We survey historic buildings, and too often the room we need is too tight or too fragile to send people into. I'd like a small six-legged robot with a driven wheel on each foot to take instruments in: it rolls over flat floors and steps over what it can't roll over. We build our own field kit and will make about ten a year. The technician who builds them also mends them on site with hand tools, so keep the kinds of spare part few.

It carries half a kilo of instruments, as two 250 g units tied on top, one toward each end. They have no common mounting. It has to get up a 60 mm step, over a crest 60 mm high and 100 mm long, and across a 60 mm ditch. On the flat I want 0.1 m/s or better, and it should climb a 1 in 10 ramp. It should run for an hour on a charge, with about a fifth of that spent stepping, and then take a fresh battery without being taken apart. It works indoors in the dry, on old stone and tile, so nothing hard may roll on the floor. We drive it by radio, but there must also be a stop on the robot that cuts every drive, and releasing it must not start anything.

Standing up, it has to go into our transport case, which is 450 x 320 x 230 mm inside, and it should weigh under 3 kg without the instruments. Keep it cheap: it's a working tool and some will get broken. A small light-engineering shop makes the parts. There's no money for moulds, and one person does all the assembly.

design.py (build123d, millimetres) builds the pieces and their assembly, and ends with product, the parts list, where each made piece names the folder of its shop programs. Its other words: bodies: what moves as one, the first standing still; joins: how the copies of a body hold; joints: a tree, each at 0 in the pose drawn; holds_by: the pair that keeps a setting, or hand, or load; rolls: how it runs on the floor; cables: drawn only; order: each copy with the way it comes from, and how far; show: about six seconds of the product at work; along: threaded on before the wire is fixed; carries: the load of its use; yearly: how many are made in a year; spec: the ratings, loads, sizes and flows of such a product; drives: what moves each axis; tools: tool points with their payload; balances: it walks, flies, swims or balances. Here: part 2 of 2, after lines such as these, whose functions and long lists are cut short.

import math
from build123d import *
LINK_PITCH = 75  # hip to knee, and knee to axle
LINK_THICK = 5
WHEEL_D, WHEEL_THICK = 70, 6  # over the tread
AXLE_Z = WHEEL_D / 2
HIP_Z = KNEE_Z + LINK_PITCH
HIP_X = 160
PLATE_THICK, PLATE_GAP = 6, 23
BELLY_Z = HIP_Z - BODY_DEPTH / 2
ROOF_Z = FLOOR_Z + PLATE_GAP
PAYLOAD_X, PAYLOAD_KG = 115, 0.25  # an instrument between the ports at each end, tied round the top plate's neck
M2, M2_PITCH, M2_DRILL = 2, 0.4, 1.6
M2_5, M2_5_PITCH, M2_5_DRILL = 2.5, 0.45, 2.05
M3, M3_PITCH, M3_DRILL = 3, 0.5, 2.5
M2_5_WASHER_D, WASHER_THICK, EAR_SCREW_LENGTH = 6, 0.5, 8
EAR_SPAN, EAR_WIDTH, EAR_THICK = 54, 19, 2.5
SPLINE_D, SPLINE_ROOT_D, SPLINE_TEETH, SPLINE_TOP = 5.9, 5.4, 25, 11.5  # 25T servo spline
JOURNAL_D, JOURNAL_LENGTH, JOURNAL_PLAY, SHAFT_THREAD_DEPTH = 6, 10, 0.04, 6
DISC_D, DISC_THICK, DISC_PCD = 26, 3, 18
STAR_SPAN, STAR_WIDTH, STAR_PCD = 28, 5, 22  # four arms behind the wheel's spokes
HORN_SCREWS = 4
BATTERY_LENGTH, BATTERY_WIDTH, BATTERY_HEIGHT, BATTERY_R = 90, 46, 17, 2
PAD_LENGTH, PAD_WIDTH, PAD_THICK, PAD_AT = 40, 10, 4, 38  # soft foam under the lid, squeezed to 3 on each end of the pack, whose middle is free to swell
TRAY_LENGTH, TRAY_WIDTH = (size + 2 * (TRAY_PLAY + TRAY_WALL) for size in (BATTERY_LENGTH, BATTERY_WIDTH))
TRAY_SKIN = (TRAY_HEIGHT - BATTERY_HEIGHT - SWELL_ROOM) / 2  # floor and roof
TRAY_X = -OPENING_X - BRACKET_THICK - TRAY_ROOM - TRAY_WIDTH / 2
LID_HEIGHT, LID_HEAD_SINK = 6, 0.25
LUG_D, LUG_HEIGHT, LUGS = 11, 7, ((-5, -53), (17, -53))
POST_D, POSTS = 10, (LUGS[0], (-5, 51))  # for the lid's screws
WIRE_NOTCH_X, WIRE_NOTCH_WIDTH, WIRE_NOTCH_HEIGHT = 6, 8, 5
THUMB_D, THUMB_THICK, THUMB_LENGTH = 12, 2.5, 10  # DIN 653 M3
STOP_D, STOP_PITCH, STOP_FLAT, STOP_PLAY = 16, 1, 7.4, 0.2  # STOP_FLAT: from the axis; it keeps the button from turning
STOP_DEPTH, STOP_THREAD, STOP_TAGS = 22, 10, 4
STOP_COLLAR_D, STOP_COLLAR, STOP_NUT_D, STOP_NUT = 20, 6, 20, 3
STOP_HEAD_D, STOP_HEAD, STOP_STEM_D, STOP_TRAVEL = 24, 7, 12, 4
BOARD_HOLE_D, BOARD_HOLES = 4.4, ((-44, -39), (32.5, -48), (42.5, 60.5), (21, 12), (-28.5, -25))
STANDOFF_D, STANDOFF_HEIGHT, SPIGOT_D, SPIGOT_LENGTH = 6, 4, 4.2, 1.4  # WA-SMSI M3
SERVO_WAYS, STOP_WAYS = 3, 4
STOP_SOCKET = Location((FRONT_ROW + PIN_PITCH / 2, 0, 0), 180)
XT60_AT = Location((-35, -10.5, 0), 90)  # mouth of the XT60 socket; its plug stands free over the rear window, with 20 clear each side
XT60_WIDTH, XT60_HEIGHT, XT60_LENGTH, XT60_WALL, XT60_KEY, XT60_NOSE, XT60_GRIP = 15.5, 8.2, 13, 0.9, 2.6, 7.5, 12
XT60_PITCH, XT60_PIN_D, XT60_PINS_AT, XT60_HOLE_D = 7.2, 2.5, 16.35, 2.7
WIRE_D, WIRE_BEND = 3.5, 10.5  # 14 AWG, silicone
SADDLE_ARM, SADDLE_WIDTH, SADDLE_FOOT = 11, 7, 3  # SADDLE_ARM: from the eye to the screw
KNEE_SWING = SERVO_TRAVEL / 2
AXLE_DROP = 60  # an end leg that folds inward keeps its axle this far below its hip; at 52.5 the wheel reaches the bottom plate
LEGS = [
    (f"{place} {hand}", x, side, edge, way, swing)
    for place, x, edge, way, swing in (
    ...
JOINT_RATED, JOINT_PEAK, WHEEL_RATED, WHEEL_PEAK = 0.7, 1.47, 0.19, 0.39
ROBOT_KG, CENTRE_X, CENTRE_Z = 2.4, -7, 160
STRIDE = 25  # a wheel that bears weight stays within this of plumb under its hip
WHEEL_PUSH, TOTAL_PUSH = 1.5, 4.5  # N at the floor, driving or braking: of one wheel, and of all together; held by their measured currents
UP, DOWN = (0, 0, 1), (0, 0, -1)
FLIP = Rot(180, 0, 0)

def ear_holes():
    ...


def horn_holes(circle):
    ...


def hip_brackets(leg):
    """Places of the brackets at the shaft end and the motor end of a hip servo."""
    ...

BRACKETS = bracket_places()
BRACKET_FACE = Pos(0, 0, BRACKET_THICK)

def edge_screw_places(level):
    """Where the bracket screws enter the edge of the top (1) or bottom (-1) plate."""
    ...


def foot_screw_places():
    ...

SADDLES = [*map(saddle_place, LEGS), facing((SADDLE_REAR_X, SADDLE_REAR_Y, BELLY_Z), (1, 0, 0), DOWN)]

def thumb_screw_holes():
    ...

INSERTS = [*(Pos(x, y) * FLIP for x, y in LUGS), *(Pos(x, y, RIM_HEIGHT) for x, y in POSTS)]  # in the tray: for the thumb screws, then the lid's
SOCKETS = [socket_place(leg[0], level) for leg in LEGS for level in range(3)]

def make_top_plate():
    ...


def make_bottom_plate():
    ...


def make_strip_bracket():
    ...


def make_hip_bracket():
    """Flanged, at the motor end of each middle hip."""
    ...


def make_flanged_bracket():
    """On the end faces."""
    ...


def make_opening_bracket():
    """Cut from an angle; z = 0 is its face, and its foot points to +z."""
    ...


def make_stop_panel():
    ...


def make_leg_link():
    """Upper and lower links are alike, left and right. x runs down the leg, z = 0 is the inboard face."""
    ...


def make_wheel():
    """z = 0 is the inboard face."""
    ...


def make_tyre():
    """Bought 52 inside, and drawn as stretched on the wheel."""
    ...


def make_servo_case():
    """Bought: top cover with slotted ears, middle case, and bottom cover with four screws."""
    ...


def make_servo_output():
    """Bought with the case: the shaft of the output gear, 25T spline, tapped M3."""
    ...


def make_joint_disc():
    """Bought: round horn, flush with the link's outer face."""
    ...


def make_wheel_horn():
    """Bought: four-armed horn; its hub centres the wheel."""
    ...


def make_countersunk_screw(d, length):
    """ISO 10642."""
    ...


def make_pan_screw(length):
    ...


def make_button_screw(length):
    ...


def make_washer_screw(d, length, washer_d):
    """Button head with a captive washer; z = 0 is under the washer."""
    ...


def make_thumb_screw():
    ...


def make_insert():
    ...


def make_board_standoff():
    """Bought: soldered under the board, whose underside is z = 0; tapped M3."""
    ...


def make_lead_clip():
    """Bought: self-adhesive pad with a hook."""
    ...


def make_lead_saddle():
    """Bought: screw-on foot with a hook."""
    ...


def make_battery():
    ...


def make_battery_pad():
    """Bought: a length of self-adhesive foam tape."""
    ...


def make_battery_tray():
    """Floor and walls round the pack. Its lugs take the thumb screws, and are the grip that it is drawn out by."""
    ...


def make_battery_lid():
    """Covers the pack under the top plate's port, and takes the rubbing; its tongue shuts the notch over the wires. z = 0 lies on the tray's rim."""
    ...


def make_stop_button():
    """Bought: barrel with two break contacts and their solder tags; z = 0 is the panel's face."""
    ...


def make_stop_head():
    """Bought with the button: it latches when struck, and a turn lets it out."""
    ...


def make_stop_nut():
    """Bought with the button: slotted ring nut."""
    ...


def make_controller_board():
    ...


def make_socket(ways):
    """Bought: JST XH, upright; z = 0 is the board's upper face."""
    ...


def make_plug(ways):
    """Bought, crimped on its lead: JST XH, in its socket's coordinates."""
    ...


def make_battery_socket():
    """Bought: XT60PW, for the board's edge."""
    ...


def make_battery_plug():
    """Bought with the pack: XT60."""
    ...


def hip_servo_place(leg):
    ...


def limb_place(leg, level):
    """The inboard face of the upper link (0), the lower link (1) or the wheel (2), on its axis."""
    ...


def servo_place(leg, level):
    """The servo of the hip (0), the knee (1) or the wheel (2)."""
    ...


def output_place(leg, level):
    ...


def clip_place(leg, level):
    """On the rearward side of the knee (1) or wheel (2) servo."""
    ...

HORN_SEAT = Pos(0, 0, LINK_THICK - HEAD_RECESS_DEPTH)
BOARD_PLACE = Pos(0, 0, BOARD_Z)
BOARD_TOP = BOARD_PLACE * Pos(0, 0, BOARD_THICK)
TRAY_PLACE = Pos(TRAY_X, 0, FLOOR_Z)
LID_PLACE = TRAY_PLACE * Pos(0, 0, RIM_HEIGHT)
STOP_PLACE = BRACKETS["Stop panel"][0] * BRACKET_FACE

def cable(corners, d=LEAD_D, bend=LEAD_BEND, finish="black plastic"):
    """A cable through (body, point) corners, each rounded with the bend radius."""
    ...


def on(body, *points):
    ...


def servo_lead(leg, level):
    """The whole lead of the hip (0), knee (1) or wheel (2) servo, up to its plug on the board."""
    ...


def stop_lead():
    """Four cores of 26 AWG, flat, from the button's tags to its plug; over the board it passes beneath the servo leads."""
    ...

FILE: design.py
def battery_wire(pole):
    """Minus (-1) or plus (1): out of the tray's notch, and in a slack loop round its corner to the XT60 plug."""
    plug = (BOARD_TOP * XT60_AT * Pos(pole * XT60_PITCH / 2, XT60_GRIP, XT60_HEIGHT / 2)).position
    aside = pole * (WIRE_D / 2 + 0.05)
    x, lane, turn = TRAY_X + WIRE_NOTCH_X + aside, plug.X - WIRE_BEND - 2 - aside, -TRAY_LENGTH / 2 - WIRE_BEND - 4 + aside
    corners = (x, -BATTERY_LENGTH / 2), (x, turn), (lane, turn), (lane, plug.Y), (plug.X, plug.Y)
    return cable(on("body", *((*corner, plug.Z) for corner in corners)), WIRE_D, WIRE_BEND)


if __name__ == "__main__":
    strip, hip_bracket, flanged, opening_bracket = make_strip_bracket(), make_hip_bracket(), make_flanged_bracket(), make_opening_bracket()
    link, wheel, tyre = make_leg_link(), make_wheel(), make_tyre()
    case, output, disc, horn = make_servo_case(), make_servo_output(), make_joint_disc(), make_wheel_horn()
    edge_screw, disc_screw, horn_screw = make_countersunk_screw(M2, 8), make_countersunk_screw(M2, 5), make_pan_screw(6)
    ear_screw = make_washer_screw(M2_5, EAR_SCREW_LENGTH, M2_5_WASHER_D)
    button_screw, belly_screw, sunk_screw = make_button_screw(6), make_button_screw(8), make_countersunk_screw(M3, 10)
    standoff, clip, saddle, insert, thumb_screw = make_board_standoff(), make_lead_clip(), make_lead_saddle(), make_insert(), make_thumb_screw()
    socket, plug, pad = make_socket(SERVO_WAYS), make_plug(SERVO_WAYS), make_battery_pad()
    assembly = Compound(children=[
        Pos(0, 0, BELLY_Z) * make_bottom_plate(),  # Bottom plate-1
        Pos(0, 0, ROOF_Z) * make_top_plate(),  # Top plate-1
        *[p * strip for p in BRACKETS["Strip bracket"]],  # Strip bracket
        *[p * hip_bracket for p in BRACKETS["Hip bracket"]],  # Hip bracket
        *[p * flanged for p in BRACKETS["Flanged bracket"]],  # Flanged bracket
        *[p * BRACKET_FACE * FLIP * opening_bracket for p in BRACKETS["Opening bracket"]],  # Opening bracket
        *[p * BRACKET_FACE * edge_screw for level in (-1, 1) for p in edge_screw_places(level)],  # Bracket screw
        *[p * belly_screw for p in foot_screw_places()],  # Foot screw
        *[servo_place(leg, level) * case for level in (0, 1) for leg in LEGS],  # Joint servo
        *[output_place(leg, level) * output for level in (0, 1) for leg in LEGS],  # Joint servo output
        *[servo_place(leg, 2) * case for leg in LEGS],  # Wheel servo
        *[output_place(leg, 2) * output for leg in LEGS],  # Wheel servo output
        *[hip_servo_place(leg) * Pos(x, y, -EAR_THICK) * FLIP * ear_screw for leg in LEGS for x, y in ear_holes()],  # Hip screw
        *[servo_place(leg, level) * Pos(x, y, -EAR_THICK) * FLIP * ear_screw for level in (1, 2) for leg in LEGS for x, y in ear_holes()],  # Ear screw
        *[limb_place(leg, level) * link for level in (0, 1) for leg in LEGS],  # Leg link
        *[limb_place(leg, level) * disc for level in (0, 1) for leg in LEGS],  # Joint disc
        *[limb_place(leg, level) * Pos(x, y) * FLIP * disc_screw for level in (0, 1) for leg in LEGS for x, y in horn_holes(DISC_PCD)],  # Disc screw
        *[limb_place(leg, 2) * wheel for leg in LEGS],  # Wheel
        *[limb_place(leg, 2) * Pos(0, 0, WHEEL_THICK / 2) * tyre for leg in LEGS],  # Tyre
        *[limb_place(leg, 2) * horn for leg in LEGS],  # Wheel horn
        *[limb_place(leg, 2) * Pos(x, y) * FLIP * horn_screw for leg in LEGS for x, y in horn_holes(STAR_PCD)],  # Horn screw
        *[limb_place(leg, level) * HORN_SEAT * button_screw for level in (0, 1) for leg in LEGS],  # Centre screw
        *[limb_place(leg, 2) * HORN_SEAT * button_screw for leg in LEGS],  # Wheel screw
        *[clip_place(leg, level) * clip for level in (1, 2) for leg in LEGS],  # Lead clip
        *[p * saddle for p in SADDLES],  # Lead saddle
        *[p * Pos(0, SADDLE_ARM, SADDLE_FOOT) * belly_screw for p in SADDLES],  # Saddle screw
        BOARD_PLACE * make_controller_board(),  # Controller board-1
        *[BOARD_PLACE * Pos(x, y) * standoff for x, y in BOARD_HOLES],  # Board standoff
        *[Pos(x, y, BELLY_Z) * FLIP * sunk_screw for x, y in BOARD_HOLES],  # Board screw
        *[BOARD_TOP * p * socket for p in SOCKETS],  # Servo header
        *[BOARD_TOP * p * plug for p in SOCKETS],  # Servo plug
        BOARD_TOP * STOP_SOCKET * make_socket(STOP_WAYS),  # Stop header-1
        BOARD_TOP * STOP_SOCKET * make_plug(STOP_WAYS),  # Stop plug-1
        BOARD_TOP * XT60_AT * make_battery_socket(),  # Battery socket-1
        BOARD_TOP * XT60_AT * make_battery_plug(),  # Battery plug-1
        TRAY_PLACE * make_battery_tray(),  # Battery tray-1
        TRAY_PLACE * Pos(0, 0, TRAY_SKIN) * make_battery(),  # Battery-1
        LID_PLACE * make_battery_lid(),  # Battery lid-1
        *[LID_PLACE * Pos(0, k * PAD_AT, LID_HEIGHT - TRAY_SKIN) * pad for k in (-1, 1)],  # Battery pad
        *[LID_PLACE * Pos(x, y, LID_HEIGHT - LID_HEAD_SINK) * sunk_screw for x, y in POSTS],  # Lid screw
        *[TRAY_PLACE * p * insert for p in INSERTS],  # Tray insert
        *[Pos(x, y, BELLY_Z) * FLIP * thumb_screw for x, y in thumb_screw_holes()],  # Thumb screw
        BRACKETS["Stop panel"][0] * make_stop_panel(),  # Stop panel-1
        STOP_PLACE * make_stop_button(),  # Stop button-1
        STOP_PLACE * make_stop_head(),  # Stop button head-1
        BRACKETS["Stop panel"][0] * FLIP * make_stop_nut(),  # Stop button nut-1
    ])


def copies(name, index, each=1):
    """The copies of a piece that belong to the index-th leg or joint."""
    return [f"{name}-{index * each + k + 1}" for k in range(each)]


def joint_index(number, level):
    return level * len(LEGS) + number


def servo(number, level):
    """Case and output of the hip (0), knee (1) or wheel (2) servo of that leg."""
    name, index = ("Wheel servo", number) if level == 2 else ("Joint servo", joint_index(number, level))
    return [*copies(name, index), *copies(f"{name} output", index)]


def leg_bodies(number):
    name, bodies = LEGS[number][0], {}
    for level, link in enumerate(("upper link", "lower link")):
        k = joint_index(number, level)
        bodies[f"{name} {link}"] = [
            *copies("Leg link", k), *copies("Joint disc", k), *copies("Disc screw", k, HORN_SCREWS), *copies("Centre screw", k),
            servo(number, level)[1], servo(number, level + 1)[0], *copies("Ear screw", k, 4), *copies("Lead clip", k),
        ]
    bodies[f"{name} wheel"] = [
        *copies("Wheel", number), *copies("Tyre", number), *copies("Wheel horn", number), *copies("Horn screw", number, HORN_SCREWS),
        *copies("Wheel screw", number), servo(number, 2)[1],
    ]
    return bodies


def leg_joints(number):
    """Hips and knees count forward swings as positive; wheels, rolling forward."""
    leg = LEGS[number]
    name, chain = leg[0], ["body", *leg_bodies(number)]
    joints = [
        {"name": f"{name} {joint}", "type": "hinge", "on": chain[level], "moves": chain[level + 1], "at": list(servo_place(leg, level).position), "axis": [0, 1 if level == 2 else -1, 0]}
        for level, joint in enumerate(("hip", "knee", "wheel"))
    ]
    joints[0]["range"], joints[1]["range"] = list(leg[5]), [-KNEE_SWING, KNEE_SWING]
    return joints


def leg_drives(number):
    ratings = [{"rated": JOINT_RATED, "peak": JOINT_PEAK, "speed": 375}] * 2 + [{"rated": WHEEL_RATED, "peak": WHEEL_PEAK, "speed": 300}]
    return [{"joint": joint["name"], "by": servo(number, level), **ratings[level], "brake": False} for level, joint in enumerate(leg_joints(number))]


def tripod_torque():
    """N m on the rear hip of a loaded tripod, at full stride and full push; both shift the weight on to its wheel."""
    weight = 9.81 * (ROBOT_KG + 2 * PAYLOAD_KG)
    end_y, middle_y = ((limb_place(leg, 2) * Pos(0, 0, WHEEL_THICK / 2)).position.Y for leg in (LEGS[0], LEGS[2]))
    load = weight * middle_y / (middle_y + end_y) / 2 + (weight * (STRIDE - CENTRE_X) + TOTAL_PUSH * CENTRE_Z) / (2 * HIP_X)
    return (load * STRIDE + WHEEL_PUSH * HIP_Z) / 1000


def step_torque():
    """N m on the hip of a plumb leg whose wheel alone meets a step, and takes the push of all."""
    return TOTAL_PUSH * (HIP_Z - AXLE_Z) / 1000


assert max(tripod_torque(), step_torque()) <= JOINT_RATED


def put(names, way=None, travel=20):
    return {"put": names, "from": [round(v, 4) for v in way], "travel": travel} if way else {"put": names}


def bracket_screw_steps(level):
    """The screws into the bottom (-1) or top (1) plate, those of one direction together."""
    first, steps = 1 + len(edge_screw_places(-1)) * (level > 0), {}
    for k, place in enumerate(edge_screw_places(level), first):
        steps.setdefault(tuple(round(v, 4) for v in Plane(place).z_dir), []).append(f"Bracket screw-{k}")
    return [put(names, way, 10) for way, names in steps.items()]


def hip_steps(number):
    """Two brackets are set on a hip servo by their pilots and screwed to it; they then go into their notches from the side."""
    leg, group = LEGS[number], f"{LEGS[number][0]} hip unit"
    out, inward = (0, leg[2], 0), (0, -leg[2], 0)
    named = [(f"{name}-{k + 1}", p) for name, places in BRACKETS.items() for k, p in enumerate(places)]
    brackets = [name for name, p in named if any((p.position - q.position).length < 1 for q in hip_brackets(leg))]
    steps = [put(servo(number, 0)), put(brackets, out), put(copies("Hip screw", number, 4), inward, 35)]
    return [{"group": group, "steps": steps}, put([f"@{group}"], out, 45)]


def limb_steps(number, level):
    """A link with its disc and servo, or a wheel with its horn, is built aside and pushed on its spline."""
    leg, k = LEGS[number], joint_index(number, level)
    out, inward, group = (0, leg[2], 0), (0, -leg[2], 0), f"{list(leg_bodies(number))[level]} unit"
    if level == 2:
        steps = [
            put(copies("Wheel", number)), {"put": copies("Tyre", number), "in_place": "opened"},
            put(copies("Wheel horn", number), inward), put(copies("Horn screw", number, HORN_SCREWS), inward, 10),
        ]
    else:
        steps = [
            put(copies("Leg link", k)), put(copies("Joint disc", k), out), put(copies("Disc screw", k, HORN_SCREWS), inward, 10),
            put(servo(number, level + 1), inward), put(copies("Ear screw", k, 4), inward, 35), put(copies("Lead clip", k), (-1, 0, 0)),
        ]
    centre = copies("Wheel screw", number) if level == 2 else copies("Centre screw", k)
    return [{"group": group, "steps": steps}, put([f"@{group}"], out), put(centre, out, 10)]


def allowed(hip, knee):
    """The controller's limit on an end leg's hip and knee together, both counted outward: the wheel stays off the body."""
    upper, lower = math.radians(hip), math.radians(hip + knee)
    return math.sin(upper) + math.sin(lower) >= 0 or LINK_PITCH * (math.cos(upper) + math.cos(lower)) >= AXLE_DROP


def stride(tripod, hip, knee):
    assert allowed(hip, knee) and allowed(-hip, -knee)
    return {f"{name} {joint}": angle for name in tripod for joint, angle in (("hip", hip), ("knee", knee))}


def thread(male, d, pitch, start, end, at=(0, 0)):
    return {"male": male, "d": d, "pitch": pitch, "from": [*at, start], "to": [*at, end]}


NUMBERS = range(len(LEGS))
TRIPOD_A, TRIPOD_B = ("front right", "middle left", "rear right"), ("front left", "middle right", "rear left")
ACETAL = {"material": "acetal (POM)", "finish": "#1f1f1f plastic"}
ALUMINIUM = {"material": "aluminium 6061-T6", "finish": "#6c6f72 anodised aluminium"}
JOINT_SERVO = "standard servo 6 V 1.47 N m, DC motor, metal gears 300:1, two ball bearings, potentiometer"
WHEEL_SERVO = "continuous-rotation standard servo 6 V 0.39 N m, DC motor, nylon gears 250:1, brass output shaft, ball bearing"
SERVO_CASE = {"material": "PA6-GF30", "finish": "#cbcbcb plastic"}
SERVO_SHAFT = {"material": "brass C360", "finish": "brass", "threads": [thread(False, M3, M3_PITCH, SPLINE_TOP, SPLINE_TOP - SHAFT_THREAD_DEPTH)]}
EAR_SCREW = {"material": "bolt steel 23MnB4", "grams": 0.5, "threads": [thread(True, M2_5, M2_5_PITCH, 0, WASHER_THICK - EAR_SCREW_LENGTH)]}
HEADERS = [*copies("Servo header", 0, len(SOCKETS)), "Stop header-1", "Battery socket-1"]
PLUGS = [*copies("Servo plug", 0, len(SOCKETS)), "Stop plug-1", "Battery plug-1"]
STANDOFFS = copies("Board standoff", 0, len(BOARD_HOLES))
STOP_BUTTON = "emergency stop button 16 mm, latching, turn to release, two break contacts 30 V 1 A"
STOP_WAY = list(Plane(STOP_PLACE).z_dir)
BRIGHT_ZINC = "#ececec zinc steel"
BLACK_NYLON = {"material": "PA6", "finish": "black plastic"}

product = {
    "name": "Six-legged wheel-leg robot",
    "yearly": 10,
    "pieces": {
        "Bottom plate": {"folder": "bottom_plate", **ACETAL},
        "Top plate": {"folder": "top_plate", **ACETAL},
        "Leg link": {"folder": "leg_link", **ACETAL},
        "Wheel": {"folder": "wheel", **ACETAL},
        "Strip bracket": {"folder": "strip_bracket", **ALUMINIUM},
        "Hip bracket": {"folder": "hip_bracket", **ALUMINIUM},
        "Flanged bracket": {"folder": "flanged_bracket", **ALUMINIUM},
        "Opening bracket": {"folder": "opening_bracket", **ALUMINIUM},
        "Stop panel": {"folder": "stop_panel", **ALUMINIUM, "finish": "#1f1f1f anodised aluminium"},
        "Battery tray": {"folder": "battery_tray", "material": "PETG", "finish": "#1f1f1f plastic"},
        "Battery lid": {"folder": "battery_lid", "material": "PETG", "finish": "#1f1f1f plastic"},
        "Controller board": {"folder": "controller_board", "material": "FR4", "finish": "black plastic"},  # black solder mask
        "Joint servo": {"bought": JOINT_SERVO, "grams": 57.5, **SERVO_CASE},
        "Joint servo output": {"bought": JOINT_SERVO, "grams": 2.5, **SERVO_SHAFT},
        "Wheel servo": {"bought": WHEEL_SERVO, "grams": 37.5, **SERVO_CASE},
        "Wheel servo output": {"bought": WHEEL_SERVO, "grams": 2.5, **SERVO_SHAFT},
        "Joint disc": {"bought": "round aluminium servo horn 26 mm, 25T spline, four M2", "material": "aluminium 6061-T6", "finish": "#fafafa paint", "grams": 4.2,
                       "threads": [thread(False, M2, M2_PITCH, LINK_THICK - DISC_THICK, LINK_THICK, at) for at in horn_holes(DISC_PCD)]},
        "Wheel horn": {"bought": "four-armed servo horn 28 mm, 25T spline", "grams": 0.8, **BLACK_NYLON},
        "Tyre": {"bought": "round rubber ring 52 x 7, 70 Shore A", "material": "rubber EPDM", "finish": "#1f1f1f rubber", "grams": 8.2},
        # Screws in metal threads have a nylon locking patch (DIN 267-28); a tapped thread in acetal closes on its screw.
        "Bracket screw": {"bought": "ISO10642 M2x8 with locking patch", "finish": "#7d8083 stainless steel"},
        "Foot screw": {"bought": "ISO7380 M3x8", "finish": "blackened steel"},
        "Disc screw": {"bought": "ISO10642 M2x5 with locking patch", "finish": BRIGHT_ZINC},
        "Horn screw": {"bought": "ISO7045 M2x6", "finish": "blackened steel"},
        "Centre screw": {"bought": "ISO7380 M3x6 with locking patch", "finish": BRIGHT_ZINC},
        "Wheel screw": {"bought": "ISO7380 M3x6 with locking patch", "finish": "blackened steel"},
        "Saddle screw": {"bought": "ISO7380 M3x8", "finish": "blackened steel"},
        "Board screw": {"bought": "ISO10642 M3x10 with locking patch", "finish": "blackened steel"},
        "Lid screw": {"bought": "ISO10642 M3x10 with locking patch", "finish": "blackened steel"},
        "Ear screw": {"bought": "button head screw M2.5x8 with captive washer", "finish": "blackened steel", **EAR_SCREW},
        "Hip screw": {"bought": "button head screw M2.5x8 with captive washer and locking patch", "finish": BRIGHT_ZINC, **EAR_SCREW},
        "Thumb screw": {"bought": "knurled thumb screw DIN 653 M3x10 with locking patch", "material": "free-cutting steel 11SMnPb30", "finish": "blackened steel", "grams": 2.7,
                        "threads": [thread(True, M3, M3_PITCH, 0, -THUMB_LENGTH)]},
        "Tray insert": {"bought": "INSERT M3x4"},
        "Board standoff": {"bought": "solder-on standoff WA-SMSI M3 x 4", "material": "mild steel S235", "finish": "zinc steel", "grams": 0.8,
                           "threads": [thread(False, M3, M3_PITCH, -STANDOFF_HEIGHT, SPIGOT_LENGTH)]},
        "Lead clip": {"bought": "self-adhesive flat cable clip 11 x 11", "material": "PA6", "finish": "#cbcbcb plastic", "grams": 0.2},
        "Lead saddle": {"bought": "screw-on flat cable saddle M3", "grams": 0.3, **BLACK_NYLON},
        "Servo header": {"bought": "shrouded header JST XH, 3 pins, 3 A", "grams": 0.3, **BLACK_NYLON},
        "Servo plug": {"bought": "keyed plug JST XH, 3 pins, 3 A", "grams": 0.3, **BLACK_NYLON},
        "Stop header": {"bought": "shrouded header JST XH, 4 pins, 3 A", "grams": 0.4, **BLACK_NYLON},
        "Stop plug": {"bought": "keyed plug JST XH, 4 pins, 3 A", "grams": 0.4, **BLACK_NYLON},
        "Battery socket": {"bought": "XT60PW socket 30 A", "grams": 4, **BLACK_NYLON},
        "Battery plug": {"bought": "XT60 plug 30 A", "grams": 3.5, **BLACK_NYLON},
        "Battery": {"bought": "lithium-polymer battery 7.4 V 4 Ah 40 A with protection circuit and thermistor", "finish": "black plastic", "grams": 170},
        "Battery pad": {"bought": "self-adhesive soft polyurethane foam tape 10 x 4, 40 long", "material": "foam", "finish": "black foam", "grams": 0.2},
        "Stop button": {"bought": STOP_BUTTON, "grams": 9, **BLACK_NYLON, "threads": [thread(True, STOP_D, STOP_PITCH, 0, -STOP_THREAD)]},
        "Stop button head": {"bought": STOP_BUTTON, "grams": 3, "material": "PA6", "finish": "#c0281e plastic"},
        "Stop button nut": {"bought": "ring nut M16x1", "grams": 0.5, **BLACK_NYLON, "threads": [thread(False, STOP_D, STOP_PITCH, 0, STOP_NUT)]},
    },
    "bodies": {
        "body": ["Bottom plate-1"],
        **{name: members for number in NUMBERS for name, members in leg_bodies(number).items()},
        "stop button head": ["Stop button head-1"],
    },
    "joins": [
        *([*copies("Lead clip", joint_index(number, level)), servo(number, level + 1)[0], "glue"] for level in (0, 1) for number in NUMBERS),
        *([f"Tyre-{number + 1}", f"Wheel-{number + 1}", "press"] for number in NUMBERS),  # stretched on by 8%
        *([part, "Controller board-1", "solder"] for part in [*HEADERS, *STANDOFFS]),
        # Plugs hold by their spring contacts and pull off by hand
        *([plug, header, "press"] for plug, header in zip(PLUGS, HEADERS)),
        *([insert, "Battery tray-1", "press"] for insert in copies("Tray insert", 0, len(INSERTS))),  # set in hot
        *([pad, "Battery lid-1", "glue"] for pad in copies("Battery pad", 0, 2)),
    ],
    "joints": [
        *(joint for number in NUMBERS for joint in leg_joints(number)),
        {"name": "stop", "type": "slide", "on": "body", "moves": "stop button head", "at": list(STOP_PLACE.position), "axis": [-v for v in STOP_WAY],
         "range": [0, STOP_TRAVEL], "holds_by": ["Stop button-1", "Stop button head-1"]},
    ],
    "drives": [drive for number in NUMBERS for drive in leg_drives(number)],
    "tools": [{"on": "Top plate-1", "at": [k * PAYLOAD_X, 0, ROOF_Z + PLATE_THICK], "payload_kg": PAYLOAD_KG} for k in (-1, 1)],
    "carries": [{"on": ["Top plate-1"], "newtons": 5}],
    "balances": True,  # it walks, always on three wheels or more
    "rolls": {"along": [1, 0, 0], "wheels": [[f"{LEGS[number][0]} wheel", f"Tyre-{number + 1}"] for number in NUMBERS]},

    # Each servo holds its own driver (and, at hips and knees, its potentiometer), and has one flat lead of 3 x 22 AWG, made to
    # length (ground, 6 V, pulse from A1): 1.2 A rated and 2.5 A stalled at hips and knees, 0.4 and 0.8 A at wheels. There are no brakes.
    # Six servo rails, one to each leg: 6 V, 6 A, from its own regulator (U1 to U6, 5 V modules trimmed up) to its three keyed 3 A
    # sockets (J2 to J19, named on the board). A leg takes 2.8 A at rated torque, and 5.8 A with all three servos stalled.
    # Each socket is fed through a 10 milliohm shunt, and each leg's three are read by its monitor (U11 to U16), on I2C to D5 and B1 of A1.
    # At every pulse A1 trims each wheel to WHEEL_PUSH (0.11 A over its idle current), and all together to TOTAL_PUSH. When a hip or knee
    # takes over 1.2 A for 0.1 s, or a wheel stalls, it stops the wheels and stands on six plumb legs; after 3 s over 1.2 A it clears the latch U7.
    # Battery rail: 7.4 V, 30 A, from the 40 A pack by two 14 AWG wires and the XT60 plug to J1, fuse F1 and the drive switch Q1 with Q2.
    # At 95% in the regulators, all eighteen servos take 14.3 A from it at rated torque, and 29.7 A stalled.
    # Logic rail: 7.4 V, 0.3 A, through fuse F2, main switch SW1 and D1 to the controller A1 with its Wi-Fi module, whose 3.3 V feeds
    # the latch and the monitors; A1 reads the battery on the fourth channel of U12.
    # Stop: the latching button on the rear left edge, by a four-core lead to J20. One contact lies in the gate line of Q1 and Q2, and
    # so cuts all six regulators. The other clears the latch U7, and A1 reads it on D3. Letting the button out starts nothing: only a new
    # pulse on D2 sets the latch, which A1 gives at the operator's command, and it then wakes the legs one by one.
    # With SW1 off, or A1 in reset, the latch is cleared too.
    "cables": [*(servo_lead(leg, level) for leg in LEGS for level in range(3)), stop_lead(), battery_wire(-1), battery_wire(1)],
    "order": [
        put(["Bottom plate-1"]),
        put(copies("Lead saddle", 0, len(SADDLES)), DOWN),
        put(copies("Saddle screw", 0, len(SADDLES)), DOWN, 10),
        put(copies("Opening bracket", 0, 4), DOWN, 45),
        put(copies("Foot screw", 0, len(foot_screw_places())), DOWN, 10),
        *(step for number in NUMBERS for step in hip_steps(number)),
        put(copies("Flanged bracket", 0, 2), UP),
        {"group": "stop unit", "steps": [
            put(["Stop panel-1"]),
            put(["Stop button-1", "Stop button head-1"], STOP_WAY, 30),
            put(["Stop button nut-1"], [-v for v in STOP_WAY], 30),
        ]},
        put(["@stop unit"], STOP_WAY, 30),
        *bracket_screw_steps(-1),
        put(["Top plate-1"], UP),
        *bracket_screw_steps(1),
        # The board goes in, and comes out, through the opening of the finished frame; the battery through its right side
        {"group": "controller", "steps": [put(["Controller board-1"]), put(STANDOFFS, DOWN), put(HEADERS, UP)]},
        put(["@controller"], UP, 40),
        put(copies("Board screw", 0, len(BOARD_HOLES)), DOWN, 15),
        {"group": "lid unit", "steps": [put(["Battery lid-1"]), put(copies("Battery pad", 0, 2), DOWN)]},
        {"group": "battery unit", "steps": [
            put(["Battery tray-1"]), put(copies("Tray insert", 0, len(LUGS)), DOWN, 10), put(copies("Tray insert", 1, len(POSTS)), UP, 10),
            put(["Battery-1"], UP, 25), put(["@lid unit"], UP), put(copies("Lid screw", 0, len(POSTS)), UP, 15),
        ]},
        put(["@battery unit"], (0, -1, 0), 150),
        put(copies("Thumb screw", 0, len(LUGS)), DOWN, 15),
        # Each link goes on pointing down. Knee and middle hip servos then stand at mid-travel; an end hip's stands HIP_IN from the inward end of its travel
        *(step for number in NUMBERS for level in range(3) for step in limb_steps(number, level)),
        put(PLUGS[:-1], UP, 10),
        put(PLUGS[-1:], (-1, 0, 0), 8),
    ],
    "show": [
        {"move": {"roll": 150}, "seconds": 1.4},
        {"move": {"roll": 210, **stride(TRIPOD_A, -30, -30)}, "seconds": 0.8},
        {"move": {"roll": 270, **stride(TRIPOD_A, 35, -70)}, "seconds": 0.8},
        {"move": {"roll": 320, **stride(TRIPOD_A, 0, 0)}, "seconds": 0.6},
        {"move": {"roll": 380, **stride(TRIPOD_B, -30, -30)}, "seconds": 0.8},
        {"move": {"roll": 440, **stride(TRIPOD_B, 35, -70)}, "seconds": 0.8},
        {"move": {"roll": 490, **stride(TRIPOD_B, 0, 0)}, "seconds": 0.6},
    ],
    # The robot rolls, and steps only at obstacles. Rolling on straight legs takes 14 W (wheels 6 x 0.2 A, joints 12 x 0.05 A, logic 2.2 W),
    # stepping 60 W. With a fifth of the time spent stepping the mean is 23 W, and 80% of the pack's 29.6 Wh lasts one hour; stepping without pause, 24 minutes.
    "spec": {"grams": round(1000 * ROBOT_KG), "volts": 7.4, "watts": 23, "run_hours": 1},
}
